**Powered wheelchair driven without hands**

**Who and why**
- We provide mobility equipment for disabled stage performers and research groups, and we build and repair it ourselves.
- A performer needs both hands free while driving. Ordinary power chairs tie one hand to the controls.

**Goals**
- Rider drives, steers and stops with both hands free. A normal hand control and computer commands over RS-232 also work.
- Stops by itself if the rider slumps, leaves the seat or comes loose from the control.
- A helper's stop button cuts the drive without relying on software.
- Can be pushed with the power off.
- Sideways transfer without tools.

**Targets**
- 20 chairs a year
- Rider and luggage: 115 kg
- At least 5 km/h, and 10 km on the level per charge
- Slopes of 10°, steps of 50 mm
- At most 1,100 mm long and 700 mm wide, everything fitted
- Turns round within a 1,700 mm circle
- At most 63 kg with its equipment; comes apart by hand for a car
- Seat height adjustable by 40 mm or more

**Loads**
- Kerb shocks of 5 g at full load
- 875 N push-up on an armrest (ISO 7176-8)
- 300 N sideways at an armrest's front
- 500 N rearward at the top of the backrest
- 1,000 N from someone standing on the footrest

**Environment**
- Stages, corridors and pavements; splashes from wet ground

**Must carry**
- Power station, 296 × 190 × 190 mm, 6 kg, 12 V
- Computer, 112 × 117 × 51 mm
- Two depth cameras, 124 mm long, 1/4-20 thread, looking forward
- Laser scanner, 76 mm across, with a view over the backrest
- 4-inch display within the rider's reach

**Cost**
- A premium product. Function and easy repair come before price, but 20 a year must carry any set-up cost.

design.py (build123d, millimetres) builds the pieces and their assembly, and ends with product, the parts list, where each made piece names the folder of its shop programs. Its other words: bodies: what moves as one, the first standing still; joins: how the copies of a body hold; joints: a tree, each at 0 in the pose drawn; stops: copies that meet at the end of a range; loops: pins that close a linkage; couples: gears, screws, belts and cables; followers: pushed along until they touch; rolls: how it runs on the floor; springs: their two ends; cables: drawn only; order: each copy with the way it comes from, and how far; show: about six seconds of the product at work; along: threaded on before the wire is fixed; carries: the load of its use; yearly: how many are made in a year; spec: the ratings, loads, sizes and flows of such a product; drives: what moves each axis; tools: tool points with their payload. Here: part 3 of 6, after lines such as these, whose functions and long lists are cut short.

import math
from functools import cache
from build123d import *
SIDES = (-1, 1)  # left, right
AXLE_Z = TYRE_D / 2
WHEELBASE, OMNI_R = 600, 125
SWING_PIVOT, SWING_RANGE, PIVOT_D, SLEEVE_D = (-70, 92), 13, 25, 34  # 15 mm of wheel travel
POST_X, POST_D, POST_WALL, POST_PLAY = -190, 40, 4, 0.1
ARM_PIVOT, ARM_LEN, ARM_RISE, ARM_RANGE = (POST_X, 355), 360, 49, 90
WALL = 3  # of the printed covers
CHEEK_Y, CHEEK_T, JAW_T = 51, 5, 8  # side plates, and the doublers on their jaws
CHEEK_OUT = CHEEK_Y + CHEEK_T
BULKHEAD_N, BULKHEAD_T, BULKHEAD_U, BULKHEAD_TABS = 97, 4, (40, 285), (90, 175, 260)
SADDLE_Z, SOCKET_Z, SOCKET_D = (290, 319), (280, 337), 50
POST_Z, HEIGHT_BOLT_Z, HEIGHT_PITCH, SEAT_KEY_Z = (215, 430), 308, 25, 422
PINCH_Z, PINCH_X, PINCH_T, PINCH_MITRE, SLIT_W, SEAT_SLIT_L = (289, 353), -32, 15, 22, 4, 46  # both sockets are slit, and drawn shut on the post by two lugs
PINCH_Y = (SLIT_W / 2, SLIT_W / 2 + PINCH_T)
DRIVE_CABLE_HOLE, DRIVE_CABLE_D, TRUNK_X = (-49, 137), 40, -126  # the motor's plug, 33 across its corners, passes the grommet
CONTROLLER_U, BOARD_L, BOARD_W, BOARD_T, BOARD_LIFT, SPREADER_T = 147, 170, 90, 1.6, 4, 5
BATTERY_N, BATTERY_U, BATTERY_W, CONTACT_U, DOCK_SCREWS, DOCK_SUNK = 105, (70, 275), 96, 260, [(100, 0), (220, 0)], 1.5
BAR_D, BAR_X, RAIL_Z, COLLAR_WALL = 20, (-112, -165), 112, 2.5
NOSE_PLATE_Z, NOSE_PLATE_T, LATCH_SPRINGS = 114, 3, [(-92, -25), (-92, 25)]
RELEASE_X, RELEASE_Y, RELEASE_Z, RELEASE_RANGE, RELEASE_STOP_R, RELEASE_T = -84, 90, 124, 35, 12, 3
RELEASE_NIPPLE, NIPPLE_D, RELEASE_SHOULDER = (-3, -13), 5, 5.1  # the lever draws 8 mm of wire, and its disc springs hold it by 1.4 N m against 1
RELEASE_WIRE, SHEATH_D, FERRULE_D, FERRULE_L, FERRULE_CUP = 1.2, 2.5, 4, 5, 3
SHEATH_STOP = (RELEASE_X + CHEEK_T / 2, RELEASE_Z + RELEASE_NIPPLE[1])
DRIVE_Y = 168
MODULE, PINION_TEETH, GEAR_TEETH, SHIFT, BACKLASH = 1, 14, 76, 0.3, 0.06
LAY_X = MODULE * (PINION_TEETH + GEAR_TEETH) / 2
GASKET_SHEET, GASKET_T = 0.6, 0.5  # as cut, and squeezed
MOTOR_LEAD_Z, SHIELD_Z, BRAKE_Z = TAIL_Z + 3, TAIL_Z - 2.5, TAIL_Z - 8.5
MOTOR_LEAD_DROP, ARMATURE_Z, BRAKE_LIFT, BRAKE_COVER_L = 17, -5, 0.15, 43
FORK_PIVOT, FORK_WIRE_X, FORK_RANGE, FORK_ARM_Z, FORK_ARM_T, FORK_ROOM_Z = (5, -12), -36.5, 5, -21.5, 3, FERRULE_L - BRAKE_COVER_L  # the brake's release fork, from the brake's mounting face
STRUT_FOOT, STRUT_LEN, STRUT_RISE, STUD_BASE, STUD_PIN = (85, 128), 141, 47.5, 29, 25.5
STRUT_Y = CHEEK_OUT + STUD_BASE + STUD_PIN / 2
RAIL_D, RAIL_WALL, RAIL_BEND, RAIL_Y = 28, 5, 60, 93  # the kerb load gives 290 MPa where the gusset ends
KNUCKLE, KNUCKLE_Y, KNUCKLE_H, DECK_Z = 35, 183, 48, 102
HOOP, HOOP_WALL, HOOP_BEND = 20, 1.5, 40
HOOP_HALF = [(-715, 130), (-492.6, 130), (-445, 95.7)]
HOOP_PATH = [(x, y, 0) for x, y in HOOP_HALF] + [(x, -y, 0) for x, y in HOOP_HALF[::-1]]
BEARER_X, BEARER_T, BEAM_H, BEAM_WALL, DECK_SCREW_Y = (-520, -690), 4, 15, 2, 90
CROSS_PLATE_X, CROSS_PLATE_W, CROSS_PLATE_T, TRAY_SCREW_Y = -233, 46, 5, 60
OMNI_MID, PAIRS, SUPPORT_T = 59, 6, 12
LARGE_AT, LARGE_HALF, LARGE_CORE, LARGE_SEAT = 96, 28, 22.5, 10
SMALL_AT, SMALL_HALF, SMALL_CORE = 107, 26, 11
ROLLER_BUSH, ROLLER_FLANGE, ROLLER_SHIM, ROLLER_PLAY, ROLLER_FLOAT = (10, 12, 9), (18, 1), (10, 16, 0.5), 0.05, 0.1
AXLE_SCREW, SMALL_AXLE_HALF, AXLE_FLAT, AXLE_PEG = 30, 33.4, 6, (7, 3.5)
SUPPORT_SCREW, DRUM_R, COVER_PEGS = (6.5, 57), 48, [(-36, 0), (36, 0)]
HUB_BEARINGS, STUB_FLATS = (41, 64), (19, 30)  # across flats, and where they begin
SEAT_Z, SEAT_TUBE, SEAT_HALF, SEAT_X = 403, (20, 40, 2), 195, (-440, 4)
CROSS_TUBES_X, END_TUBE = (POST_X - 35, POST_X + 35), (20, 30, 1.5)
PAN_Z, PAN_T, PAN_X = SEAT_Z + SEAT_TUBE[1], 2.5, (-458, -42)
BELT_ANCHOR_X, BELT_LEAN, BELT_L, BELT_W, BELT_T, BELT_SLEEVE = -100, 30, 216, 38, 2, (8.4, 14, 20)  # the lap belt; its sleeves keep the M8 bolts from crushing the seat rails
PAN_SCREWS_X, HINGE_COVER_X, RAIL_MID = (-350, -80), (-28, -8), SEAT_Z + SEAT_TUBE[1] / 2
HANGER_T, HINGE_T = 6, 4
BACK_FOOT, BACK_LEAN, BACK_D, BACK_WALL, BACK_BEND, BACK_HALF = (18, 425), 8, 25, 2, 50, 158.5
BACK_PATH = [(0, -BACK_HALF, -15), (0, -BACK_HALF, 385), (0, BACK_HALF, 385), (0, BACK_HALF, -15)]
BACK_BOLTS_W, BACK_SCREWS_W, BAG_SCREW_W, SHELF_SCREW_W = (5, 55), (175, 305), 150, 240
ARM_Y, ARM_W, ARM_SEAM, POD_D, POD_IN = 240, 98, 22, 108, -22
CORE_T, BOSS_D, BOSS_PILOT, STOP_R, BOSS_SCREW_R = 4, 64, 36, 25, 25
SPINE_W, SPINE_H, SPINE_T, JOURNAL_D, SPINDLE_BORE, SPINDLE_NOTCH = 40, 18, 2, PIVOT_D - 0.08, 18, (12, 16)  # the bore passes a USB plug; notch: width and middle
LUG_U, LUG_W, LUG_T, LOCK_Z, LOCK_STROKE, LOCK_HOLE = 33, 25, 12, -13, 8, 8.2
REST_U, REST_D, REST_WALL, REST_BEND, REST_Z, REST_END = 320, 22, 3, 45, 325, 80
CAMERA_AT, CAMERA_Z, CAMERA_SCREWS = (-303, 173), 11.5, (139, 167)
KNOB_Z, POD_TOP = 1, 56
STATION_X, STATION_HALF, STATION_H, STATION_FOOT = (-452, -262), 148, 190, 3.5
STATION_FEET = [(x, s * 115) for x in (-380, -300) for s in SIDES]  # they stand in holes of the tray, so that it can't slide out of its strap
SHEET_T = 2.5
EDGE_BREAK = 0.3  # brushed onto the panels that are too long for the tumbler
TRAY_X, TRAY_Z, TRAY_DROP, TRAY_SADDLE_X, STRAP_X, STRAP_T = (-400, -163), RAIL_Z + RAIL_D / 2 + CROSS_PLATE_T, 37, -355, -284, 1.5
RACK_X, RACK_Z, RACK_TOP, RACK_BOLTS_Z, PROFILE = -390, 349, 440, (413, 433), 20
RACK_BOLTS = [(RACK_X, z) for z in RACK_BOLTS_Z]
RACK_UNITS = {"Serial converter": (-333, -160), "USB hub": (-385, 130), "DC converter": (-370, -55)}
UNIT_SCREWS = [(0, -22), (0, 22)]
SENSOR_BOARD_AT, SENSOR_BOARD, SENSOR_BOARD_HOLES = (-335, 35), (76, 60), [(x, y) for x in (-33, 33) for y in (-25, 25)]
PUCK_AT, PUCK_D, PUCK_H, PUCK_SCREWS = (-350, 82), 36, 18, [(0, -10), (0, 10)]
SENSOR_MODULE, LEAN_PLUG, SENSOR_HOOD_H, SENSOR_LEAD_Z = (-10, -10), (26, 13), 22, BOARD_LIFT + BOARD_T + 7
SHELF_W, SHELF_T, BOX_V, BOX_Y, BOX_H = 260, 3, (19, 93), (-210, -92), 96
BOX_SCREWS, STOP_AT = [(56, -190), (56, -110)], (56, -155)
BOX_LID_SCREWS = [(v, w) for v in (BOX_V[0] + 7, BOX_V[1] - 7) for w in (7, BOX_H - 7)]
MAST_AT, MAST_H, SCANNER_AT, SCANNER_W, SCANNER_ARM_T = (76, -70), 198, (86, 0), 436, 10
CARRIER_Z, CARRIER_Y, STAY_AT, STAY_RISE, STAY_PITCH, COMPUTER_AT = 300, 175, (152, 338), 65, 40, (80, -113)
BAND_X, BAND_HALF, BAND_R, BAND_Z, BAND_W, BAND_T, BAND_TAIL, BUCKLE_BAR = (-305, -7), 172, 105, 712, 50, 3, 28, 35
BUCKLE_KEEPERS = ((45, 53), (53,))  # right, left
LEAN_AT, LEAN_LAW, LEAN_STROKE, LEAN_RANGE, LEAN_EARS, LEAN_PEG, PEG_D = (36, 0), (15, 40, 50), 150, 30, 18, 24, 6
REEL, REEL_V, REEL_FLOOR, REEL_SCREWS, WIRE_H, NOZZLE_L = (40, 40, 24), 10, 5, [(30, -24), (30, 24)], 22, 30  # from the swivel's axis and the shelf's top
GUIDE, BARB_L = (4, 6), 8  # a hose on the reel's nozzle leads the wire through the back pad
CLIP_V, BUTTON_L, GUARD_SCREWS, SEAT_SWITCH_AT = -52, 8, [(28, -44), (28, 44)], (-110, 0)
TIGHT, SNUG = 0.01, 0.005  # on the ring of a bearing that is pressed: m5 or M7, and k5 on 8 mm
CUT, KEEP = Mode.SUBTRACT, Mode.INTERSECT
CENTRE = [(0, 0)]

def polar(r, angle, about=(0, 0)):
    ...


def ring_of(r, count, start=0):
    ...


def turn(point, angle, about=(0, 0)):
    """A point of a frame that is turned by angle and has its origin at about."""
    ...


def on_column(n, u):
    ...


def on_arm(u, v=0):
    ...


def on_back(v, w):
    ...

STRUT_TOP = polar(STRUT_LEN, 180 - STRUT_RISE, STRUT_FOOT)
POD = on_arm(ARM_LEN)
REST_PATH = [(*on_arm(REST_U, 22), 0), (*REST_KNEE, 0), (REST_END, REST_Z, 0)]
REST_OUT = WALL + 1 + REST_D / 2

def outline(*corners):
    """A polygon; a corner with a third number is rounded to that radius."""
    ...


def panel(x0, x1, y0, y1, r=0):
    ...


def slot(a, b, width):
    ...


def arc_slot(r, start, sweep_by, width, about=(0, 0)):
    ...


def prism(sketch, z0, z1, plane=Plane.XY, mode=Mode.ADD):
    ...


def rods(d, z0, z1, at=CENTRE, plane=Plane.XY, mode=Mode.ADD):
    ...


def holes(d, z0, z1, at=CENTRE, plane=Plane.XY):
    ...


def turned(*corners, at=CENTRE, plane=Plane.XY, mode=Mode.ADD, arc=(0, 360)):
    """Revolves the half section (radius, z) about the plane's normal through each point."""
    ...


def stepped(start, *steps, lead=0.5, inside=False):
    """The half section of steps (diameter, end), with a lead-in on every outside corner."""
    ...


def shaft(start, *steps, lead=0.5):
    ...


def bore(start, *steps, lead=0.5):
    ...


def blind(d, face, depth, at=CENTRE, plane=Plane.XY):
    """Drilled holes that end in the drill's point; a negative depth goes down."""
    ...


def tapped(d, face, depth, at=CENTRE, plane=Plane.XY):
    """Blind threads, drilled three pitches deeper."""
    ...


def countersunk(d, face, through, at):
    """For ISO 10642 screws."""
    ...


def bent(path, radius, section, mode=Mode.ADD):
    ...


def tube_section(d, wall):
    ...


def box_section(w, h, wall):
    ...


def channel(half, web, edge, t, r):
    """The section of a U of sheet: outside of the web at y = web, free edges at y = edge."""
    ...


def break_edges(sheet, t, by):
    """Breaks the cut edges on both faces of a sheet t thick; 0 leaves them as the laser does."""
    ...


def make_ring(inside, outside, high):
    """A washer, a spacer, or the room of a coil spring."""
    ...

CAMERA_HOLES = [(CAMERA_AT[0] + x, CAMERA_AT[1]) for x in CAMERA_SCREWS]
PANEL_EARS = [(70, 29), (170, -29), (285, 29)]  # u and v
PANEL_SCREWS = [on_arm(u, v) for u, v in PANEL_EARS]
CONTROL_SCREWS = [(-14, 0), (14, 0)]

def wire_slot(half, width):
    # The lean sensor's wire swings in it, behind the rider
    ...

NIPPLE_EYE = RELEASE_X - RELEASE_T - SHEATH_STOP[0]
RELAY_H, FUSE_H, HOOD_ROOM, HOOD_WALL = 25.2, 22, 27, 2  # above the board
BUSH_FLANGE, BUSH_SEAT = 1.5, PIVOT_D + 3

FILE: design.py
@cache
def make_axle_beam():
    with BuildPart() as beam:
        prism(box_section(KNUCKLE, BEAM_H, BEAM_WALL), -KNUCKLE_Y, KNUCKLE_Y, Plane.XZ)
    return beam.part


@cache
def make_deck_bearer():
    half = HOOP_HALF[0][1] + HOOP / 2 - 3
    with BuildPart() as bearer:
        prism(panel(-12.5, 12.5, -half, half, 2), -BEARER_T, 0)
        holes(4.6, -BEARER_T, 0, [(0, s * DECK_SCREW_Y) for s in SIDES])
    return bearer.part


@cache
def make_deck_hoop():
    with BuildPart() as hoop:
        bent(HOOP_PATH, HOOP_BEND, box_section(HOOP, HOOP, HOOP_WALL))
    return hoop.part


# ======== Omni wheel

@cache
def make_stub_axle():
    with BuildPart() as axle:
        shaft(-19, (12, 0), (22, HUB_BEARINGS[0] - 3), (19, HUB_BEARINGS[0]), (15, HUB_BEARINGS[1] + 8.5), (10, 88))
        for s in SIDES:  # spanner flats
            prism(panel(s * STUB_FLATS[0] / 2, s * 12, -12, 12), STUB_FLATS[1], HUB_BEARINGS[0], mode=CUT)
    return axle.part


def support_places():
    """Each support from the axis of its small roller; every second one is turned over."""
    return [Rot(Z=360 * (k + s / 2) / PAIRS) * Pos(Z=OMNI_MID) * Rot(Y=90 - 90 * s) for k in range(PAIRS) for s in SIDES]


SUPPORT_HOLES = [tuple((place * Pos(*SUPPORT_SCREW)).position)[:2] for place in support_places()]


@cache
def make_omni_hub():
    start, seat = HUB_BEARINGS[0], OMNI_MID - SUPPORT_T / 2
    with BuildPart() as hub:
        shaft(start, (44, seat - 8), (128, seat), (2 * DRUM_R, seat + SUPPORT_T), (40, 92))
        bore(start, (32 - TIGHT, start + 9), (28, HUB_BEARINGS[1]), (32 - TIGHT, 92))
        holes(5, seat - 8, seat, SUPPORT_HOLES)
        holes(18, seat - 8, seat + SUPPORT_T, [polar(33, s * angle) for s in SIDES for angle in (30, 70, 110, 150)])
        blind(4.9, seat + SUPPORT_T, -5, COVER_PEGS)
    return hub.part


@cache
def make_hub_spacer():
    with BuildPart() as spacer:
        shaft(0, (19, HUB_BEARINGS[1] - HUB_BEARINGS[0] - 9), lead=0.3)
        bore(0, (15.1, HUB_BEARINGS[1] - HUB_BEARINGS[0] - 9), lead=0.3)
    return spacer.part


@cache
def make_centre_cap():
    with BuildPart() as cap:
        shaft(-8, (32.03, 0), (44, 3), lead=0.8)
        holes(26, -8, 0)
    return cap.part


def from_large(s, q):
    """A point given along the large roller's axis and outward of it, in the small roller's frame."""
    return turn((-s, LARGE_AT + q), -180 / PAIRS)


LARGE_END = LARGE_SEAT + ROLLER_FLANGE[1]
SUPPORT_FACE, SMALL_FACE = [end + ROLLER_FLOAT + ROLLER_SHIM[2] for end in (LARGE_END, SMALL_HALF)]
AXLE_FLAT_FROM = SMALL_FACE - 0.2
PIN_SEAT = Plane((*from_large(SUPPORT_FACE, 0), 0), z_dir=(*polar(1, -180 / PAIRS), 0))


@cache
def make_roller_support():
    """Rises under a small roller and reaches into the hollow of the large one; y is outward from the hub."""
    ledge = SMALL_AT - AXLE_FLAT / 2
    with BuildPart() as support:
        prism(outline((0.05, DRUM_R), (13, DRUM_R), (13, 66, 6), (9.6, 75.8, 5), (12.6, 80.8, 5), (*from_large(SUPPORT_FACE, -13), 1), from_large(SUPPORT_FACE, 8), (36, ledge),
                      (SMALL_FACE, ledge), (SMALL_FACE, 91.1, 1), (14, 89.1), (2, 88.4, 3), (0.05, 82)), -SUPPORT_T / 2, SUPPORT_T / 2)
        holes(5.2, -SUPPORT_T, SUPPORT_T, [SUPPORT_SCREW])
        blind(AXLE_PEG[0], 0, -AXLE_PEG[1] - 0.3, plane=PIN_SEAT)
        tapped(3, -ledge, 5, [(AXLE_SCREW, 0)], Plane.XZ)
    return support.part


@cache
def make_roller_bush():
    """ISO 3547; the flange's outer face lies on z = 0."""
    (d, outside, length), (flange, t) = ROLLER_BUSH, ROLLER_FLANGE
    with BuildPart() as bush:
        shaft(-length, (outside, -t), (flange, 0), lead=0.3)
        holes(d, -length, 0)
    return bush.part


@cache
def make_large_core():
    seat = ROLLER_BUSH[1] / 2
    half = [(LARGE_CORE, LARGE_HALF), (LARGE_CORE - 1, LARGE_HALF), (15, LARGE_SEAT), (seat + 0.8, LARGE_SEAT), (seat, LARGE_SEAT - 0.8)]
    with BuildPart() as core:
        turned(*half, *[(r, -z) for r, z in half[::-1]])
    return core.part


@cache
def make_large_axle():
    """Its shoulders prop the two supports apart."""
    peg, length = AXLE_PEG[0] - 0.03, AXLE_PEG[1]
    with BuildPart() as axle:
        shaft(-SUPPORT_FACE - length, (peg, -SUPPORT_FACE), (ROLLER_BUSH[0] - ROLLER_PLAY, SUPPORT_FACE), (peg, SUPPORT_FACE + length), lead=0.3)
    return axle.part


@cache
def make_small_core():
    flange, t = ROLLER_FLANGE
    with BuildPart() as core:
        rods(2 * SMALL_CORE, -SMALL_HALF, SMALL_HALF)
        bore(-SMALL_HALF, (flange + 1, t - SMALL_HALF), (ROLLER_BUSH[1], SMALL_HALF - t), (flange + 1, SMALL_HALF))
    return core.part


@cache
def make_small_axle():
    with BuildPart() as axle:
        rods(ROLLER_BUSH[0] - ROLLER_PLAY, -SMALL_AXLE_HALF, SMALL_AXLE_HALF)
        for end in SIDES:
            for s in SIDES:
                prism(panel(-5, 5, s * AXLE_FLAT / 2, s * 5), end * AXLE_FLAT_FROM, end * SMALL_AXLE_HALF, mode=CUT)
        holes(3.2, -5, 5, [(0, s * AXLE_SCREW) for s in SIDES], Plane.XZ)
    return axle.part


# ======== Seat frame, MIG welded

ACROSS = Plane.XZ


def seat_rail(s):
    """Along x, about its own centre line; s is its side."""
    w, h, wall = SEAT_TUBE
    with BuildPart() as rail:
        prism(box_section(w, h, wall), *SEAT_X, Plane.YZ)
        holes(3.4, 0, h, [(x, 0) for x in PAN_SCREWS_X])
        holes(3.4, 0, -s * w, [(x, 0) for x in HINGE_COVER_X], ACROSS)
        for d, wall_side in ((8.4, -s), (BELT_SLEEVE[1] + 0.3, s)):
            holes(d, 0, wall_side * w, [(BELT_ANCHOR_X, 0)], ACROSS)
        for d, wall_side in ((5.5, -s), (10.3, s)):
            holes(d, 0, wall_side * w, [(x, z - RAIL_MID) for x, z in RACK_BOLTS], ACROSS)
    return rail.part


@cache
def make_left_seat_rail():
    return seat_rail(-1)


@cache
def make_right_seat_rail():
    return seat_rail(1)


@cache
def make_cross_tube():
    with BuildPart() as tube:
        prism(box_section(*SEAT_TUBE), SEAT_TUBE[0] - SEAT_HALF, SEAT_HALF - SEAT_TUBE[0], ACROSS)
    return tube.part


@cache
def make_end_tube():
    with BuildPart() as tube:
        prism(box_section(*END_TUBE), SEAT_TUBE[0] - SEAT_HALF, SEAT_HALF - SEAT_TUBE[0], ACROSS)
    return tube.part


@cache
def make_rail_plug():
    w, h, wall = SEAT_TUBE
    with BuildPart() as plug:
        prism(panel(-w / 2, w / 2, -h / 2, h / 2, 3), -3, 0, Plane.YZ)
        prism(box_section(w - 2 * wall, h - 2 * wall, 1.5), 0, 9, Plane.YZ)
    return plug.part


SEAT_SOCKET_Z = SOCKET_Z[1] + 6


@cache
def make_seat_socket():
    high = PAN_Z - SEAT_SOCKET_Z
    with BuildPart() as socket:
        shaft(0, (SOCKET_D, high), lead=1)
        bore(0, (POST_D, POST_Z[1] - SEAT_SOCKET_Z), (32, high), lead=1)
        prism(slot((0, 0), (0, SEAT_SLIT_L), SLIT_W), -SOCKET_D, 0, Plane.YZ, CUT)
        holes(8, -30, 30, [(0, SEAT_KEY_Z - SEAT_SOCKET_Z)], ACROSS)
    return socket.part


@cache
def make_socket_plate():
    with BuildPart() as plate:
        prism(outline((-40, -60, 6), (40, -60, 6), (40, -18, 5), (82, -18, 10), (82, 18, 10), (40, 18, 5), (40, 60, 6), (-40, 60, 6)), -HINGE_T, 0)
        holes(SOCKET_D + 0.1, -HINGE_T, 0)
        holes(20.3, -HINGE_T, 0, [(TRUNK_X - POST_X, 0)])
    return plate.part


@cache
def make_seat_connector():
    # Socket and plug, mated; the seat's wiring parts here
    with BuildPart() as connector:
        shaft(-42, (14, -30), (20, -16), (25, -4), (22, -2), (26, 0), (20, 13))
    return connector.part


@cache
def make_seat_lever():
    with BuildPart() as lever:
        turned((0, -30), (4, -30), (4, 0), (6.7, 0), (6.7, 7), (9, 8), (9, 30, 2), (0, 30))
        prism(outline((0, 18), (63, 34, 3), (63, 42, 3), (0, 29)), -5, 5, ACROSS)
    return lever.part


BOSS_SCREWS, STOP_PINS = ring_of(BOSS_SCREW_R, 4, 45), ring_of(STOP_R, 2)


@cache
def make_arm_hanger():
    with BuildPart() as plate:
        prism(outline((-33, -33, 32), (33, -33, 32), (45, PAN_Z - 5 - ARM_PIVOT[1], 4), (-45, PAN_Z - 5 - ARM_PIVOT[1], 4)), 0, HANGER_T)
        holes(BOSS_PILOT, 0, HANGER_T)
        holes(6.6, 0, HANGER_T, BOSS_SCREWS)
    return plate.part


BACK_BOLTS = [on_back(0, w) for w in BACK_BOLTS_W]


@cache
def make_back_hinge_plate():
    with BuildPart() as plate:
        prism(outline((-18, SEAT_Z + 3, 2), (33, SEAT_Z + 3, 14), (36, 494, 8), (12, 494, 8), (-18, PAN_Z, 4)), 0, HINGE_T)
        holes(6.6, 0, HINGE_T, BACK_BOLTS)
    return plate.part


PAN_SCREWS = [(x, s * (SEAT_HALF - SEAT_TUBE[0] / 2)) for x in PAN_SCREWS_X for s in SIDES]


@cache
def make_seat_pan(edge=EDGE_BREAK):
    x0, x1 = PAN_X
    with BuildPart() as pan:
        prism(outline((x1, 0), (x1, PAN_T), (x0, PAN_T, 3 + PAN_T), (x0, -18), (x0 + PAN_T, -18), (x0 + PAN_T, 0, 3)), -SEAT_HALF, SEAT_HALF, ACROSS)
        prism(panel(-SEAT_HALF, SEAT_HALF, -18, 20, 8), x0, x1, Plane.YZ, KEEP)
        holes(32, 0, PAN_T, [(POST_X, 0)])  # to sight the post
        holes(10, 0, PAN_T, [(SEAT_SWITCH_AT[0], 70)])  # for the seat switch's lead
        break_edges(pan, PAN_T, edge)
        holes(4.6, 0, PAN_T, PAN_SCREWS)
    return pan.part


@cache
def make_back_frame():
    legs = lambda heights: [(s * BACK_HALF, w) for w in heights for s in SIDES]
    with BuildPart() as frame:
        bent(BACK_PATH, BACK_BEND, tube_section(BACK_D, BACK_WALL))
        holes(6.6, -200, 200, [(0, w) for w in BACK_BOLTS_W], ACROSS)
        holes(3.4, -BACK_D, 0, legs(BACK_SCREWS_W), Plane.YZ)
        holes(3.4, 0, BACK_D, legs((BAG_SCREW_W, SHELF_SCREW_W)), Plane.YZ)
    return frame.part


@cache
def make_back_plug():
    # Solid, so that the bolts don't crush the tube
    with BuildPart() as plug:
        shaft(-80, (BACK_D - 2 * BACK_WALL - 0.3, 0), (BACK_D - 0.5, 2.5), lead=0.8)
        holes(6.6, -BACK_D, BACK_D, [(0, BACK_PATH[0][2] - w) for w in BACK_BOLTS_W], ACROSS)
    return plug.part


@cache
def make_back_plate(edge=EDGE_BREAK):
    with BuildPart() as plate:
        prism(panel(150, 405, -171, 171, 20), -2, 0)
        prism(wire_slot(28, 24), -2, 0, mode=CUT)
        break_edges(plate, 2, edge)
        holes(4.6, -2, 0, [(w, s * BACK_HALF) for w in BACK_SCREWS_W for s in SIDES])
    return plate.part


# ======== Inside the arms

BOSS_IN, BOSS_OUT, SPINE_TOP = SEAT_HALF + HANGER_T - ARM_Y, WALL - BUSH_FLANGE, WALL + CORE_T + SPINE_H
BOSS_END = BOSS_IN - HANGER_T + BUSH_FLANGE
CLIP_GROOVE = (23.9, BOSS_IN - HANGER_T - 4.3, BOSS_IN - HANGER_T - 3)  # DIN 471 on 25 mm: diameter, from, to


@cache
def make_arm_boss():
    with BuildPart() as boss:
        shaft(BOSS_END, (BOSS_PILOT - 0.2, BOSS_IN), (BOSS_D, BOSS_OUT))
        bore(BOSS_END, (BUSH_SEAT, BOSS_OUT))
        tapped(6, BOSS_IN, 12, BOSS_SCREWS)
        for s in SIDES:  # one for each hand
            blind(LOCK_HOLE, BOSS_D / 2, -7.5, plane=Plane((0, 0, LOCK_Z), z_dir=(*polar(1, s * (180 - ARM_RISE)), 0)))
        blind(8, BOSS_OUT, -15.5, STOP_PINS)
    return boss.part


@cache
def make_arm_core():
    half, end = SPINE_W / 2 + 4, REST_U - math.sqrt((REST_D / 2) ** 2 - (REST_OUT - WALL - CORE_T) ** 2)
    side = [(-37, 37, 36), (30, 37, 30), (60, half, 20), (end, half)]
    with BuildPart() as core:
        prism(outline(*[(*on_arm(u, s * v), *r) for s in SIDES for u, v, *r in side[::-s]]), 0, CORE_T)
        for u, v in PANEL_EARS:
            prism(slot(on_arm(u), on_arm(u, v), 15), 0, CORE_T)
        holes(JOURNAL_D + 0.1, 0, CORE_T)
        for start in (0, 180):
            prism(arc_slot(STOP_R, start + 0.35, ARM_RANGE - 0.7, 8.3), 0, CORE_T, mode=CUT)
        holes(5.5, 0, CORE_T, PANEL_SCREWS)
        holes(5, 0, CORE_T, CAMERA_HOLES)
    return core.part


@cache
def make_arm_spine():
    """Closes the core to a box from the spindle to the armrest; x runs up the arm. 300 N sideways at the pod give 70 MPa."""
    with BuildPart() as spine:
        prism(channel(SPINE_W / 2, SPINE_H, 0, SPINE_T, SPINE_T), 0, REST_U - REST_D / 2, Plane.YZ)
        holes(JOURNAL_D + 0.1, 0, SPINE_H)
    return spine.part

@cache
def make_arm_spindle():
    """Welded into core and spine from outside; it runs in the boss's two bushes, and the leads leave by its notch."""
    groove, z0, z1 = CLIP_GROOVE
    with BuildPart() as spindle:
        shaft(z0 - 3, (JOURNAL_D, SPINE_TOP))
        bore(z0 - 3, (SPINDLE_BORE, SPINE_TOP), lead=1)
        prism(tube_section(groove + 4, 2), z0, z1, mode=CUT)
        prism(slot((0, SPINDLE_NOTCH[1]), (0, SPINE_TOP), SPINDLE_NOTCH[0]), 0, JOURNAL_D, Plane.YZ, CUT)
    return spindle.part


@cache
def make_lock_lug():
    """z runs along the lock's pin, away from the pivot, and y toward the arm's core."""
    with BuildPart() as lug:
        prism(panel(-LUG_W / 2, LUG_W / 2, -12, WALL - LOCK_Z), 0, LUG_T)
        holes(12, 0, LUG_T)
    return lug.part


@cache
def make_lock_body():
    with BuildPart() as body:
        shaft(0, (12, 24))
        prism(outline(*ring_of(7, 6)), 24, 32)
        holes(8.06, 0, 20)
        holes(5.06, 20, 32)
    return body.part


@cache
def make_lock_pin():
    with BuildPart() as pin:
        shaft(-LOCK_STROKE, (8, 20 - LOCK_STROKE), (5, 32))
        turned((0, 32), (6, 32), (6, 40, 2), (10.5, 44, 1.5), (10.5, 50, 3), (0, 50))
    return pin.part


@cache
def make_armrest_tube():
    with BuildPart() as tube:
        bent(REST_PATH, REST_BEND, tube_section(REST_D, REST_WALL))
    return tube.part


def pod_control():
    """The flange and body that both hand controls have."""
    prism(slot((-4, 0), (4, 0), 30), 0, 2)
    rods(20, -22, 0)
    holes(3.2, 0, 2, CONTROL_SCREWS)


STICK_BALL = -5


@cache
def make_joystick_base():
    with BuildPart() as base:
        pod_control()
        with Locations((0, 0, STICK_BALL)):
            Sphere(6.05, mode=CUT)
        turned((0, STICK_BALL), (3.1, STICK_BALL), (4.6, 2), (0, 2), mode=CUT)
    return base.part


@cache
def make_joystick_stick():
    with BuildPart() as stick:
        with Locations((0, 0, STICK_BALL)):
            Sphere(6)
        rods(6, STICK_BALL, 22)
    return stick.part


@cache
def make_joystick_knob():
    with BuildPart() as knob:
        turned((3.5, 8), (13, 8, 2), (14, 15, 2), (22, 17, 3), (22, 27, 5), (0, 30), (0, 22), (3.05, 22), (3.05, 8.5))
    return knob.part


@cache
def make_keypad():
    with BuildPart() as keypad:
        pod_control()
        rods(7, 2, 4.5, [(-4.5, -6), (4.5, -6)])  # power and speed
        prism(panel(-8, 8, 2, 10, 1), 2, 2.6)  # charge display
    return keypad.part


# ======== Kit: tray, rack and cameras

@cache
def make_station_tray():
    """z = 0 on its underside."""
    with BuildPart() as tray:
        prism(channel(STATION_HALF, SHEET_T, -TRAY_DROP, SHEET_T, 3), *TRAY_X, Plane.YZ)
        prism(panel(CROSS_PLATE_X + 18, 0, -112, 112, 10), 0, SHEET_T, mode=CUT)
        holes(19, 0, SHEET_T, STATION_FEET)
        holes(5.5, 0, SHEET_T, [(CROSS_PLATE_X, s * TRAY_SCREW_Y) for s in SIDES])
        holes(8.4, 0, SHEET_T, [(TRAY_SADDLE_X, s * TRAY_SCREW_Y) for s in SIDES])
        holes(3.4, -200, 200, [(STRAP_X, -20)], ACROSS)
    return tray.part


@cache
def make_tray_saddle():
    # Lies across both rails
    with BuildPart() as saddle:
        prism(panel(-10, 10, -RAIL_Y - 20, RAIL_Y + 20, 4), 0, TRAY_Z - RAIL_Z)
        holes(RAIL_D, -10, 10, [(s * RAIL_Y, 0) for s in SIDES], Plane.YZ)
        rods(8, 0, TRAY_Z - RAIL_Z + 2, [(0, s * TRAY_SCREW_Y) for s in SIDES])
    return saddle.part


@cache
def make_station_strap():
    with BuildPart() as strap:
        prism(channel(STATION_HALF + STRAP_T, SHEET_T + STATION_H + STRAP_T, -34, STRAP_T, 14), -7.5, 7.5, Plane.YZ)
        holes(4.6, -200, 200, [(0, -20)], ACROSS)
    return strap.part


def profile_corners():
    """Slotted profile 20 x 20, slot 6."""
    face = [(10, -10), (10, -3), (8.2, -3), (8.2, -5.5), (6.6, -5.5), (4, -2.9), (4, 2.9), (6.6, 5.5), (8.2, 5.5), (8.2, 3), (10, 3)]
    return [turn(point, 90 * k) for k in range(4) for point in face]


PROFILE_BORE = 4.2


@cache
def make_rack_post():
    with BuildPart() as post:
        prism(outline(*profile_corners()), 0, RACK_TOP - RACK_Z)
        holes(PROFILE_BORE, 0, RACK_TOP - RACK_Z)
        holes(5, 0, 16)
        holes(5.2, -PROFILE, PROFILE, [(0, z - RACK_Z) for z in RACK_BOLTS_Z], ACROSS)
    return post.part


RACK_POSTS = [(RACK_X, s * (SEAT_HALF + PROFILE / 2)) for s in SIDES]
RACK_SCREWS = [(x + dx, y + dy) for x, y in RACK_UNITS.values() for dx, dy in UNIT_SCREWS] + [(PUCK_AT[0] + x, PUCK_AT[1] + y) for x, y in PUCK_SCREWS]
SENSOR_SCREWS = [(SENSOR_BOARD_AT[0] + x, SENSOR_BOARD_AT[1] + y) for x, y in SENSOR_BOARD_HOLES]


@cache
def make_rack_shelf(edge=EDGE_BREAK):
    with BuildPart() as shelf:
        prism(panel(-408, -288, -SEAT_HALF - PROFILE, SEAT_HALF + PROFILE, 6), -SHEET_T, 0)
        prism(slot((-312, 100), (-312, 170), 22), -SHEET_T, 0, mode=CUT)
        break_edges(shelf, SHEET_T, edge)
        holes(5.5, -SHEET_T, 0, RACK_POSTS)
        holes(4.5, -SHEET_T, 0, RACK_SCREWS)
        holes(3.4, -SHEET_T, 0, SENSOR_SCREWS)
    return shelf.part


def cased_unit(length, width, high, r):
    """A case with two M4 threads underneath."""
    prism(panel(-length / 2, length / 2, -width / 2, width / 2, r), 0, high)
    holes(4, 0, 7, UNIT_SCREWS)


@cache
def make_serial_converter():
    with BuildPart() as unit:
        cased_unit(72, 96, 50, 4)
        prism(panel(0, 16, 8, 42, 2), 46, 48, ACROSS, CUT)  # DE-9 socket
        for x in (-28, -20, -12):
            prism(panel(x, x + 3, 8, 42), 47, 48, ACROSS, CUT)
    return unit.part


@cache
def make_usb_hub():
    with BuildPart() as unit:
        cased_unit(44, 104, 24, 5)
        for k in range(4):
            prism(panel(22 * k - 40, 22 * k - 27, 9, 15), -22, -14, Plane.YZ, CUT)
    return unit.part


@cache
def make_dc_converter():
    with BuildPart() as unit:
        cased_unit(58, 72, 28, 3)
        for k in range(8):
            prism(panel(8 * k - 30, 8 * k - 26, 20, 28), -29, 29, Plane.YZ, CUT)
    return unit.part


@cache
def make_motion_sensor():
    """Hangs under the rack, whose underside is z = 0."""
    with BuildPart() as sensor:
        shaft(-PUCK_H, (PUCK_D, 0), lead=1)
        holes(4, -7, 0, PUCK_SCREWS)
    return sensor.part


@cache
def make_sensor_board():
    with BuildPart() as board:
        prism(panel(-SENSOR_BOARD[0] / 2, SENSOR_BOARD[0] / 2, -SENSOR_BOARD[1] / 2, SENSOR_BOARD[1] / 2), 0, BOARD_T)
        holes(3.2, 0, BOARD_T, SENSOR_BOARD_HOLES)
    return board.part


SENSOR_HOOD_Y = SENSOR_BOARD[1] / 2 + 0.5 + HOOD_WALL


def sensor_room(wall=0):
    x, y = [side / 2 + 0.5 + wall for side in SENSOR_BOARD]
    return panel(-x, x, -y, y, 1 + wall)


@cache
def make_sensor_gasket():
    with BuildPart() as gasket:
        prism(sensor_room(HOOD_WALL), 0, GASKET_SHEET)
        prism(sensor_room(), 0, GASKET_SHEET, mode=CUT)
    return gasket.part


@cache
def make_sensor_hood():
    """Shuts in the sensor board; z = 0 on the shelf. The board's screws pass its four posts, and are bedded in sealant."""
    with BuildPart() as hood:
        prism(sensor_room(HOOD_WALL), GASKET_T, SENSOR_HOOD_H)
        prism(sensor_room(), GASKET_T, SENSOR_HOOD_H - HOOD_WALL, mode=CUT)
        rods(7, BOARD_LIFT + BOARD_T, SENSOR_HOOD_H - 1, SENSOR_BOARD_HOLES)
        holes(3.4, 0, SENSOR_HOOD_H, SENSOR_BOARD_HOLES)
        holes(6, SENSOR_HOOD_H - HOOD_WALL, SENSOR_HOOD_H, [(LEAN_PLUG[0], k * LEAN_PLUG[1]) for k in (-1, 0, 1)])
        holes(6, -SENSOR_HOOD_Y, HOOD_WALL - SENSOR_HOOD_Y, [(SENSOR_MODULE[0], SENSOR_LEAD_Z)], ACROSS)
    return hood.part


@cache
def make_camera_bracket():
    with BuildPart() as bracket:
        prism(slot((0, 0), (CAMERA_SCREWS[1], 0), 22), -8, 0)
        holes(6.8, -8, 0)
        holes(5.5, -8, 0, [(x, 0) for x in CAMERA_SCREWS])
        prism(slot((28, 0), (110, 0), 8), -8, 0, mode=CUT)
    return bracket.part


@cache
def make_camera_spacer():
    with BuildPart() as spacer:
        shaft(0, (17.5, CAMERA_Z))
        holes(6.8, 0, CAMERA_Z)
    return spacer.part


@cache
def make_thumb_screw(d, length, head):
    with BuildPart() as screw:
        shaft(-length, (d, 0), (head, 5), lead=0.3)
    return screw.part


# ======== Kit: display on the left arm, in the arm's coordinates

HOLDER_CLAMP_X, HOLDER_AT, HOLDER_TILT, HOLDER_SCREWS = -80, (-250, 362, 55), 10, [(-12, 0), (12, 0)]
CLAMP_SCREW = Plane((HOLDER_CLAMP_X, REST_Z - REST_D / 2, REST_OUT), z_dir=(0, -1, 0))  # bears on the armrest tube from below
HOLDER = Plane(HOLDER_AT, x_dir=(*polar(1, -HOLDER_TILT), 0), z_dir=(*polar(1, 90 - HOLDER_TILT), 0))


@cache
def make_articulated_arm():
    joints = [Vector(HOLDER_CLAMP_X, REST_Z - 18, REST_OUT + 10), Vector(-104, 263, 50), Vector(-64, 325, 60), Vector(-165, 347, 66), Vector(-232, 344, 55)]
    with BuildPart() as arm:
        prism(panel(REST_Z - 26, REST_Z + 16, REST_OUT - 16, REST_OUT + 18, 8), HOLDER_CLAMP_X - 9, HOLDER_CLAMP_X + 9, Plane.YZ)
        for a, b, d in zip(joints, joints[1:], (9, 12, 12, 10)):
            rods(d, 0, (b - a).length, plane=Plane(a, z_dir=b - a))
        for point in joints[1:4]:
            turned(*stepped(-10, (22, 10), lead=2), plane=Plane(point))
        turned(*stepped(10, (8, 16), (28, 24), lead=2), plane=Plane(joints[2]))  # locking knob
        prism(panel(-22, 26, -14, 14, 4), -22, 0, HOLDER)
        holes(4, -8, 0, HOLDER_SCREWS, HOLDER)
        holes(5, -2, 15, plane=CLAMP_SCREW)
        holes(REST_D, HOLDER_CLAMP_X - 20, HOLDER_CLAMP_X + 20, [(REST_Z, REST_OUT)], Plane.YZ)
    return arm.part


DISPLAY = (100, 72, 14)


@cache
def make_display_cradle():
    half, top = DISPLAY[1] / 2, 6 + DISPLAY[2]
    with BuildPart() as cradle:
        jaw = [(half + 3, 0, 2), (half + 3, top + 3), (half + 1, top + 3), (half - 0.7, top + 0.6), (half - 0.7, top), (half + 0.1, top), (half + 0.1, 6)]
        prism(outline(*jaw, *[(-c[0], *c[1:]) for c in jaw[::-1]]), -20, 20, Plane.YZ)
        end = DISPLAY[0] / 2 + 0.2
        prism(outline((-end - 3, 0), (end + 3, 0), (end + 3, 12), (end, 12), (end, 6), (-end, 6), (-end, 12), (-end - 3, 12)), -10, 10, ACROSS)
        countersunk(4, 6, 6, HOLDER_SCREWS)
    return cradle.part


@cache
def make_display():
    x, y = DISPLAY[0] / 2, DISPLAY[1] / 2
    with BuildPart() as display:
        prism(panel(-x, x, -y, y, 7), 0, DISPLAY[2])
        prism(panel(6 - x, x - 6, 5 - y, y - 5, 2), DISPLAY[2] - 0.6, DISPLAY[2], mode=CUT)
    return display.part


# ======== Kit: behind the backrest

MAST_BOLT_W = SCANNER_W - 17
SCANNER_SCREWS = [(SCANNER_AT[0] + x, SCANNER_AT[1] + y) for x, y in UNIT_SCREWS]


@cache
def make_back_shelf(edge=EDGE_BREAK):
    """z = 0 on its top."""
    v = BACK_D / 2
    with BuildPart() as shelf:
        prism(outline((v, -34), (v + SHELF_T, -34), (v + SHELF_T, -SHELF_T, 4), (100, -SHELF_T), (100, 0), (v, 0, 4 + SHELF_T)), -BACK_HALF - 14, -BOX_Y[0] + 2, ACROSS)
        prism(panel(-20, 100, BOX_Y[0] - 2, BACK_HALF + 14, 10), -34, 0, mode=KEEP)
        break_edges(shelf, SHELF_T, edge)
        holes(4.6, 0, 20, [(s * BACK_HALF, SHELF_SCREW_W - SHELF_W) for s in SIDES], Plane.YZ)
        holes(4.6, -SHELF_T, 0, BOX_SCREWS + GUARD_SCREWS)
        holes(8, -SHELF_T, 0, [LEAN_AT])
        holes(4, -SHELF_T, 0, [(LEAN_AT[0], s * LEAN_EARS) for s in SIDES])
        prism(arc_slot(LEAN_PEG, 0.7 - LEAN_RANGE, 2 * LEAN_RANGE - 1.4, PEG_D + 0.6, LEAN_AT), -SHELF_T, 0, mode=CUT)
        holes(5.5, -SHELF_T, 0, [MAST_AT])
        holes(10, -SHELF_T, 0, [STOP_AT])
    return shelf.part


@cache
def make_stop_box():
    (v0, v1), (y0, y1) = BOX_V, BOX_Y
    with BuildPart() as box:
        prism(panel(v0, v1, 0, BOX_H, 6), -y1, -y0 - WALL, ACROSS)
        prism(panel(v0 + WALL, v1 - WALL, WALL, BOX_H - WALL, 3), WALL - y1, -y0, ACROSS, CUT)
        rods(10, -y1, -y0 - WALL, BOX_LID_SCREWS, ACROSS)
        holes(2.3, -y0 - 14, -y0, BOX_LID_SCREWS, ACROSS)
        rods(10, 0, 11, BOX_SCREWS)
        holes(3.4, 0, 11, BOX_SCREWS)
        holes(22.3, BOX_H - WALL, BOX_H, [STOP_AT])
        holes(14, 0, WALL, [STOP_AT])
        for k in range(4):  # ribs of the front face
            prism(panel(y0 + 16, y1 - 14, 18 + 17 * k, 27 + 17 * k, 2), v0, v0 + 1, Plane.YZ, CUT)
    return box.part


@cache
def make_stop_box_lid():
    with BuildPart() as lid:
        prism(panel(*BOX_V, 0, BOX_H, 6), 0, WALL)
        chamfer(lid.edges().group_by(Axis.Z)[-1], 1)
        holes(3.2, 0, WALL, BOX_LID_SCREWS)
    return lid.part


@cache
def make_stop_body():
    with BuildPart() as body:
        turned((0, -47), (10, -47), (10, -13), (11, -13), (11, 0), (14.7, 0), (14.7, 11, 2), (8.1, 11), (8.1, 0), (0, 0))
    return body.part


@cache
def make_stop_head():
    with BuildPart() as head:
        turned((0, 5), (8, 5), (8, 20), (16, 20), (20, 26, 2), (20, 36, 4), (0, 39))
    return head.part


@cache
def make_mast():
    with BuildPart() as mast:
        prism(outline(*profile_corners()), 0, MAST_H)
        holes(PROFILE_BORE, 0, MAST_H)
        holes(5, 0, 16)
        holes(5.2, -PROFILE, PROFILE, [(0, MAST_BOLT_W - SHELF_W)], Plane.YZ)
    return mast.part


@cache
def make_mast_cap():
    with BuildPart() as cap:
        prism(panel(-10, 10, -10, 10, 1.5), 0, 4)
        rods(PROFILE_BORE + 0.1, -7, 0)
    return cap.part


@cache
def make_scanner_bracket():
    """z = 0 under the scanner."""
    v, y = MAST_AT
    with BuildPart() as bracket:
        prism(slot(MAST_AT, SCANNER_AT, 28), -SCANNER_ARM_T, 0)
        rods(70, -SCANNER_ARM_T, 0, [SCANNER_AT])
        prism(panel(v - 14, v + 14, y - 15, y + 15, 3), -26, 0)
        prism(panel(v - 10.1, v + 10.1, y - 10.1, y + 10.1), -26, 0, mode=CUT)
        holes(5.2, v - 20, v + 20, [(y, MAST_BOLT_W - SCANNER_W)], Plane.YZ)
        holes(4.5, -SCANNER_ARM_T, 0, SCANNER_SCREWS)
    return bracket.part


@cache
def make_scanner():
    with BuildPart() as scanner:
        turned((0, 0), (38, 0, 2), (38, 16), (36.5, 17), (38, 18), (38, 42, 3), (0, 42))
        holes(4, 0, 7, UNIT_SCREWS)
    return scanner.part


STAY_SCREWS = [polar(s * STAY_PITCH / 2, STAY_RISE, STAY_AT) for s in SIDES]
COMPUTER_SCREWS = [(COMPUTER_AT[0] + x, COMPUTER_AT[1] + y) for x, y in UNIT_SCREWS]


@cache
def make_carrier(edge=EDGE_BREAK):
    with BuildPart() as carrier:
        prism(channel(CARRIER_Y + SHEET_T, CARRIER_Z, 495, SHEET_T, 3), 8, 185, Plane.YZ)
        prism(outline((8, 290), (148, 290), (148, 310), (176, 368, 4), (62, 368, 12), (35, 400, 20), (37, 492, 8), (8, 492, 8)), -200, 200, ACROSS, KEEP)
        prism(panel(-10, 92, -BATTERY_W / 2 - 5, BATTERY_W / 2 + 5, 8), CARRIER_Z, CARRIER_Z + SHEET_T, mode=CUT)  # the battery comes out here
        break_edges(carrier, SHEET_T, edge)
        holes(6.6, -200, 200, BACK_BOLTS, ACROSS)
        holes(5.5, -200, 200, STAY_SCREWS, ACROSS)
        holes(4.5, CARRIER_Z, CARRIER_Z + SHEET_T, COMPUTER_SCREWS)
    return carrier.part


@cache
def make_carrier_stay():
    with BuildPart() as stay:
        prism(panel(-38, 38, -10, 10), 0, 10)
        holes(5, 0, 10, [(s * STAY_PITCH / 2, 0) for s in SIDES])
    return stay.part


@cache
def make_computer():
    with BuildPart() as unit:
        cased_unit(112, 117, 51, 10)
        for k in range(4):
            prism(panel(22 * k - 40, 22 * k - 26, 12, 19), 50, 56, Plane.YZ, CUT)
            prism(panel(22 * k - 42, 22 * k - 24, 34, 42), 54, 56, Plane.YZ, CUT)
    return unit.part


# ======== Kit: lean sensor, and chest band

SENSOR_EARS = [(s * LEAN_EARS, 0) for s in SIDES]
CLIP_FACE = Plane((on_back(CLIP_V, SHELF_W + WIRE_H)[0], 0, on_back(CLIP_V, SHELF_W + WIRE_H)[1]), x_dir=(0, 1, 0), z_dir=(polar(1, -BACK_LEAN)[0], 0, polar(1, -BACK_LEAN)[1]))


def flatted(d):
    with BuildSketch() as sketch:
        Circle(d / 2)
        split(bisect_by=Plane.XZ.offset(0.5 - d / 2), keep=Keep.TOP)
    return sketch.sketch


@cache
def make_lean_guard():
    """A hood over the reel, open toward the backrest; z = 0 on the shelf."""
    top = REEL_FLOOR + REEL[2] + 3
    with BuildPart() as guard:
        prism(outline((20, -53), (98, -53, 26), (98, 53, 26), (20, 53)), 0, top + WALL)
        chamfer(guard.edges().group_by(Axis.Z)[-1], 1.5)
        prism(outline((19, WALL - 53), (98 - WALL, WALL - 53, 23), (98 - WALL, 53 - WALL, 23), (19, 53 - WALL)), 0, top, mode=CUT)
        rods(13, 0, top, GUARD_SCREWS)
        holes(3.4, 0, 12, GUARD_SCREWS)
    return guard.part


@cache
def make_lean_sensor():
    """Its mounting face lies on z = 0, and its shaft points to -z."""
    with BuildPart() as case:
        prism(slot(*SENSOR_EARS, 10), 0, 3)
        turned((0, 0), (13, 0), (13, 16, 2), (0, 16))
        holes(6.06, 0, 12)
        holes(10, 4, 8)
        holes(4.3, 0, 3, SENSOR_EARS)
    return case.part


@cache
def make_lean_shaft():
    with BuildPart() as part:
        rods(6, -3.5, 11.9)
        rods(9.8, 4.05, 7.95)
        prism(flatted(6), -20, -3.5)
    return part.part


@cache
def make_gimbal_link():
    """Carries the reel on the angle sensor's shaft; its peg runs in a slot of the shelf, whose top is z = 0."""
    with BuildPart() as link:
        prism(outline((-9, -9, 6), (22, -29, 6), (37, -29, 4), (37, 29, 4), (22, 29, 6), (-9, 9, 6)), 0.5, REEL_FLOOR)
        rods(16, 0.5, WIRE_H - 3.5)
        rods(7.6, 0.5, REEL_FLOOR + 8, REEL_SCREWS)
        rods(PEG_D, -SHELF_T, 0.5, [(LEAN_PEG, 0)])
        prism(Rot(Z=-90) * flatted(6.1), 0, 20 - SHELF_T, mode=CUT)
        holes(2.3, 3, REEL_FLOOR + 8, REEL_SCREWS)
    return link.part


@cache
def make_lean_reel():
    """About the swivel's axis; its nozzle ends behind the back plate."""
    long, wide, high = REEL
    with BuildPart() as reel:
        prism(panel(REEL_V, REEL_V + long, -wide / 2, wide / 2, 8), REEL_FLOOR, REEL_FLOOR + high)
        prism(slot(*REEL_SCREWS, 9), REEL_FLOOR + 8, REEL_FLOOR + 10)
        rods(GUIDE[1], BARB_L - NOZZLE_L, REEL_V, [(0, WIRE_H)], Plane.YZ)
        rods(GUIDE[0] + 0.2, -NOZZLE_L, BARB_L - NOZZLE_L, [(0, WIRE_H)], Plane.YZ)
        holes(1.1, -NOZZLE_L, REEL_V, [(0, WIRE_H)], Plane.YZ)
        holes(3.2, 0, high, REEL_SCREWS)
    return reel.part


def make_wire_guide():
    """Soft against the rider's back. It ends 0.5 behind the coupled button, and parks it there when the magnet lets go."""
    return make_ring(*GUIDE, LEAN_AT[0] - NOZZLE_L + BARB_L - CLIP_V - BUTTON_L - 0.5)


@cache
def make_wire_button():
    """Ends the reel's wire. The band's magnet holds it, and lets go at 15 N; it then waits on the guide's end, at the pad's face, where the magnet takes it again."""
    with BuildPart() as button:
        turned((0, 0), (6, 0), (6, 2), (4, 4), (4, BUTTON_L), (0, BUTTON_L))
    return button.part


@cache
def make_band_clip():
    """Its plate is sewn to the back of the band, and its boss lies in the back pad's slot."""
    with BuildPart() as clip:
        rods(14, -12, 0, plane=CLIP_FACE)
        split(bisect_by=Plane.YZ.offset(BAND_X[1]), keep=Keep.TOP)
        prism(panel(-30, 30, BAND_Z - 22, BAND_Z + 22, 8), BAND_X[1], BAND_X[1] + 2.5, Plane.YZ)
        holes(10.1, -3, 0, plane=CLIP_FACE)
    return clip.part


@cache
def make_seat_switch():
    """A pressure mat under the cushion."""
    with BuildPart() as mat:
        prism(panel(-30, 30, -80, 80, 8), 0, 1)
    return mat.part


@cache
def make_lap_belt():
    """Closed over the rider's lap; its two bolts lie on the y axis."""
    half = SEAT_HALF + BELT_T
    with BuildPart() as belt:
        prism(channel(half, BELT_L, -18, BELT_T, 110), -BELT_W / 2, BELT_W / 2, Plane.YZ)
        prism(panel(-32, 32, BELT_L - 6, BELT_L + 6, 3), -23, 23, Plane.YZ)  # buckle
        holes(8.4, -half, half, plane=ACROSS)
    return belt.part


@cache
def make_chest_band():
    """Each end is turned round a bar of the buckle."""
    (x0, x1), half, r, t, bar = BAND_X, BAND_HALF, BAND_R, BAND_T, BUCKLE_BAR
    side = [(x1, half, r), (x0, half, r), (x0, bar - t, t), (x0 - 2 * t, bar - t, t), (x0 - 2 * t, bar + BAND_TAIL), (x0 - 3 * t, bar + BAND_TAIL),
            (x0 - 3 * t, bar - 2 * t, 2 * t), (x0 + t, bar - 2 * t, 2 * t), (x0 + t, half - t, r - t), (x1 - t, half - t, r - t)]
    with BuildPart() as band:
        prism(outline(*side, *[(c[0], -c[1], *c[2:]) for c in side[::-1]]), -BAND_W / 2, BAND_W / 2)
    return band.part


@cache
def make_buckle():
    """Closed; the band runs along x."""
    half, slot_half = BUCKLE_BAR + 4, BAND_W / 2 + 0.5
    with BuildPart() as buckle:
        prism(panel(-half, half, -29.5, 29.5, 3), -5, 5)
        chamfer(buckle.edges().group_by(Axis.Z)[-1], 1.5)
        for s in SIDES:
            prism(panel(s * (BUCKLE_BAR - 8), s * half, -slot_half, slot_half), -5, 5, mode=CUT)
        rods(2 * BAND_T, -slot_half, slot_half, [(s * BUCKLE_BAR, 0) for s in SIDES], ACROSS)
        for s, keepers in zip(SIDES, BUCKLE_KEEPERS):  # bars that hold the band's tails down
            for y in (-29.5, slot_half):
                prism(outline((s * (half - 4), -1), (s * half, -1), (s * (keepers[-1] + 2), 6), (s * (keepers[-1] + 2), 10), (s * half, 10), (s * (half - 4), 3)), -y - 4, -y, ACROSS)
            rods(3.6, -slot_half, slot_half, [(s * x, 8) for x in keepers], ACROSS)
        holes(24, -5, 5, [(-6, s * 33) for s in SIDES])
        prism(panel(10, 11, -30, 30), 2, 5, mode=CUT)
    return buckle.part


# ======== Where the pieces are

def outward(s, x, y, z):
    """z points away from the middle on side s."""
    return Plane((x, s * y, z), x_dir=(1, 0, 0), z_dir=(0, s, 0)).location


def side_view(s, x=0, y=0, z=0, t=0):
    """For pieces drawn in side view; a plate of thickness t lies outward of y."""
    return Pos(x, s * y + (s > 0) * t, z) * Plane.XZ.location


def across(points, y, sides=SIDES):
    """On each side, at side-view points."""
    return [outward(s, x, y, z) for s in sides for x, z in points]


def at(frames, z=0, points=CENTRE):
    return [frame * Pos(x, y, z) for frame in frames for x, y in points]


def over(places):
    return [place * Rot(X=180) for place in places]


def bay(n, u=0, way=1):
    """x runs up the column, and z toward its back or front."""
    (x, z), (ux, uz), (nx, nz) = on_column(n, u), on_column(0, 1), on_column(way, 0)
    return [Plane((x, 0, z), x_dir=(ux, 0, uz), z_dir=(nx, 0, nz)).location]


def about(origin, points):
    return [(origin[0] + x, origin[1] + z) for x, z in points]


def rollers(radius, start):
    return [wheel * Rot(Z=360 * (k + start) / PAIRS) * Pos(0, radius, OMNI_MID) * Rot(Y=90) for wheel in OMNIS for k in range(PAIRS)]


def ends(places, z):
    """At both ends of each roller, facing outward."""
    return [place * Rot(X=angle) * Pos(Z=z) for place in places for angle in (180, 0)]


HERE = [Location()]
FRONT_AXLE = (-WHEELBASE, OMNI_R)
DRIVES, OMNIS, ARMS = across([(0, AXLE_Z)], DRIVE_Y), across([FRONT_AXLE], KNUCKLE_Y), across([ARM_PIVOT], ARM_Y)
MOTORS = [drive * Rot(Z=-s * MOTOR_LEAD_DROP) for drive, s in zip(DRIVES, SIDES)]
LAYSHAFTS = [drive * Pos(LAY_X) * Rot(Z=180 / PINION_TEETH) for drive in DRIVES]
STRUTS = [Pos(STRUT_FOOT[0], s * STRUT_Y, STRUT_FOOT[1]) * Rot(Y=STRUT_RISE - 90) for s in SIDES]
LARGE, SMALL = rollers(LARGE_AT, 0), rollers(SMALL_AT, 0.5)
SUPPORTS = [wheel * place for wheel in OMNIS for place in support_places()]
ARM_VIEWS = [side_view(s, ARM_PIVOT[0], ARM_Y, ARM_PIVOT[1]) for s in SIDES]
ALONG_ARMS = [arm * Rot(Z=s * (ARM_RISE - 180)) for arm, s in zip(ARMS, SIDES)]
LOCKS = [Plane((ARM_PIVOT[0] + on_arm(LUG_U)[0], s * (ARM_Y + LOCK_Z), ARM_PIVOT[1] + on_arm(LUG_U)[1]),
               x_dir=(on_arm(0, -s)[0], 0, on_arm(0, -s)[1]), z_dir=(on_arm(1)[0], 0, on_arm(1)[1])).location for s in SIDES]
PODS = [Pos(ARM_PIVOT[0] + POD[0], s * (ARM_Y + KNOB_Z), ARM_PIVOT[1] + POD[1] + POD_TOP) for s in SIDES]
CAMERAS = across(about(ARM_PIVOT, [CAMERA_AT]), ARM_Y)
CRADLE = [ARM_VIEWS[0] * HOLDER.location]
BACK = [Pos(BACK_FOOT[0], 0, BACK_FOOT[1]) * Rot(Y=BACK_LEAN)]
BACK_FRONT, BACK_REAR = [BACK[0] * Pos(-BACK_D / 2) * Rot(Y=-90)], [BACK[0] * Plane.YZ.offset(BACK_D / 2).location]
CONTROLLER = bay(BULKHEAD_N, CONTROLLER_U, -1)
BOARD_Z = SPREADER_T + BOARD_LIFT
STOP_BUTTON = at(BACK, SHELF_W + BOX_H, [STOP_AT])
BOX_LID = [BACK[0] * Pos(0, BOX_Y[0] + WALL, SHELF_W) * Plane.XZ.location]
SWIVEL = at(BACK, SHELF_W, [LEAN_AT])
LEAN_SENSOR = [SWIVEL[0] * Pos(Z=-SHELF_T) * Rot(Z=90) * Rot(X=180)]
MAST_BOLT = [BACK[0] * Pos(*MAST_AT, MAST_BOLT_W) * Rot(Y=90)]


def release(x, t):
    """For the flat pieces of both brake releases, from x to x + t."""
    return [Plane((x + (s < 0) * t, s * RELEASE_Y, RELEASE_Z), x_dir=(0, s, 0), z_dir=(s, 0, 0)).location for s in SIDES]


RELEASE_FACES = [Pos(RELEASE_X - RELEASE_T, s * RELEASE_Y, RELEASE_Z) * Rot(Y=-90) for s in SIDES]
NIPPLES = [face * Pos(RELEASE_NIPPLE[1], s * RELEASE_NIPPLE[0]) for face, s in zip(RELEASE_FACES, SIDES)]
FORK_ARMS = at(DRIVES, BRAKE_Z + FORK_ARM_Z, [(FORK_WIRE_X, 0)])

AT = {
    "Side plate": [side_view(s, y=CHEEK_Y, t=CHEEK_T) for s in SIDES],
    "Jaw doubler": [side_view(s, y=CHEEK_OUT, t=JAW_T) for s in SIDES],
    "Bulkhead": bay(BULKHEAD_N),
    "Socket saddle": [Pos(POST_X, 0, z) for z in SADDLE_Z],
    "Post socket": [Pos(POST_X, 0, SOCKET_Z[0])],
    "Plain lug": [Pos(POST_X, 0, z) for z in PINCH_Z],
    "Tapped lug": over([Pos(POST_X, 0, z) for z in PINCH_Z]),
    "Pinch bolt": [outward(1, POST_X + PINCH_X, PINCH_Y[1], PINCH_Z[0])],
    "Pivot shaft": [side_view(-1, SWING_PIVOT[0], 0, SWING_PIVOT[1])],
    "Spring stud": across([STRUT_TOP], CHEEK_OUT),
    "Nose plate": [Pos(Z=NOSE_PLATE_Z)],
    "Release tab": release(RELEASE_X, CHEEK_T),
    "Release lever": release(RELEASE_X - RELEASE_T, RELEASE_T),
    "Release grip": release(RELEASE_X - RELEASE_T, RELEASE_T),
    "Release washer": RELEASE_FACES,
    "Release screw": at(RELEASE_FACES, -RELEASE_T),
    "Release nipple": NIPPLES,
    "Nipple screw": at(NIPPLES, NIPPLE_EYE + RELEASE_WIRE / 2 + 5),
    "Sheath bush": across([SHEATH_STOP], CHEEK_Y) + at(DRIVES, BRAKE_Z - BRAKE_COVER_L, [(FORK_WIRE_X, 0)]),
    "Release stop": at(release(RELEASE_X - RELEASE_T, 8), 0, [(RELEASE_STOP_R, 0)]),
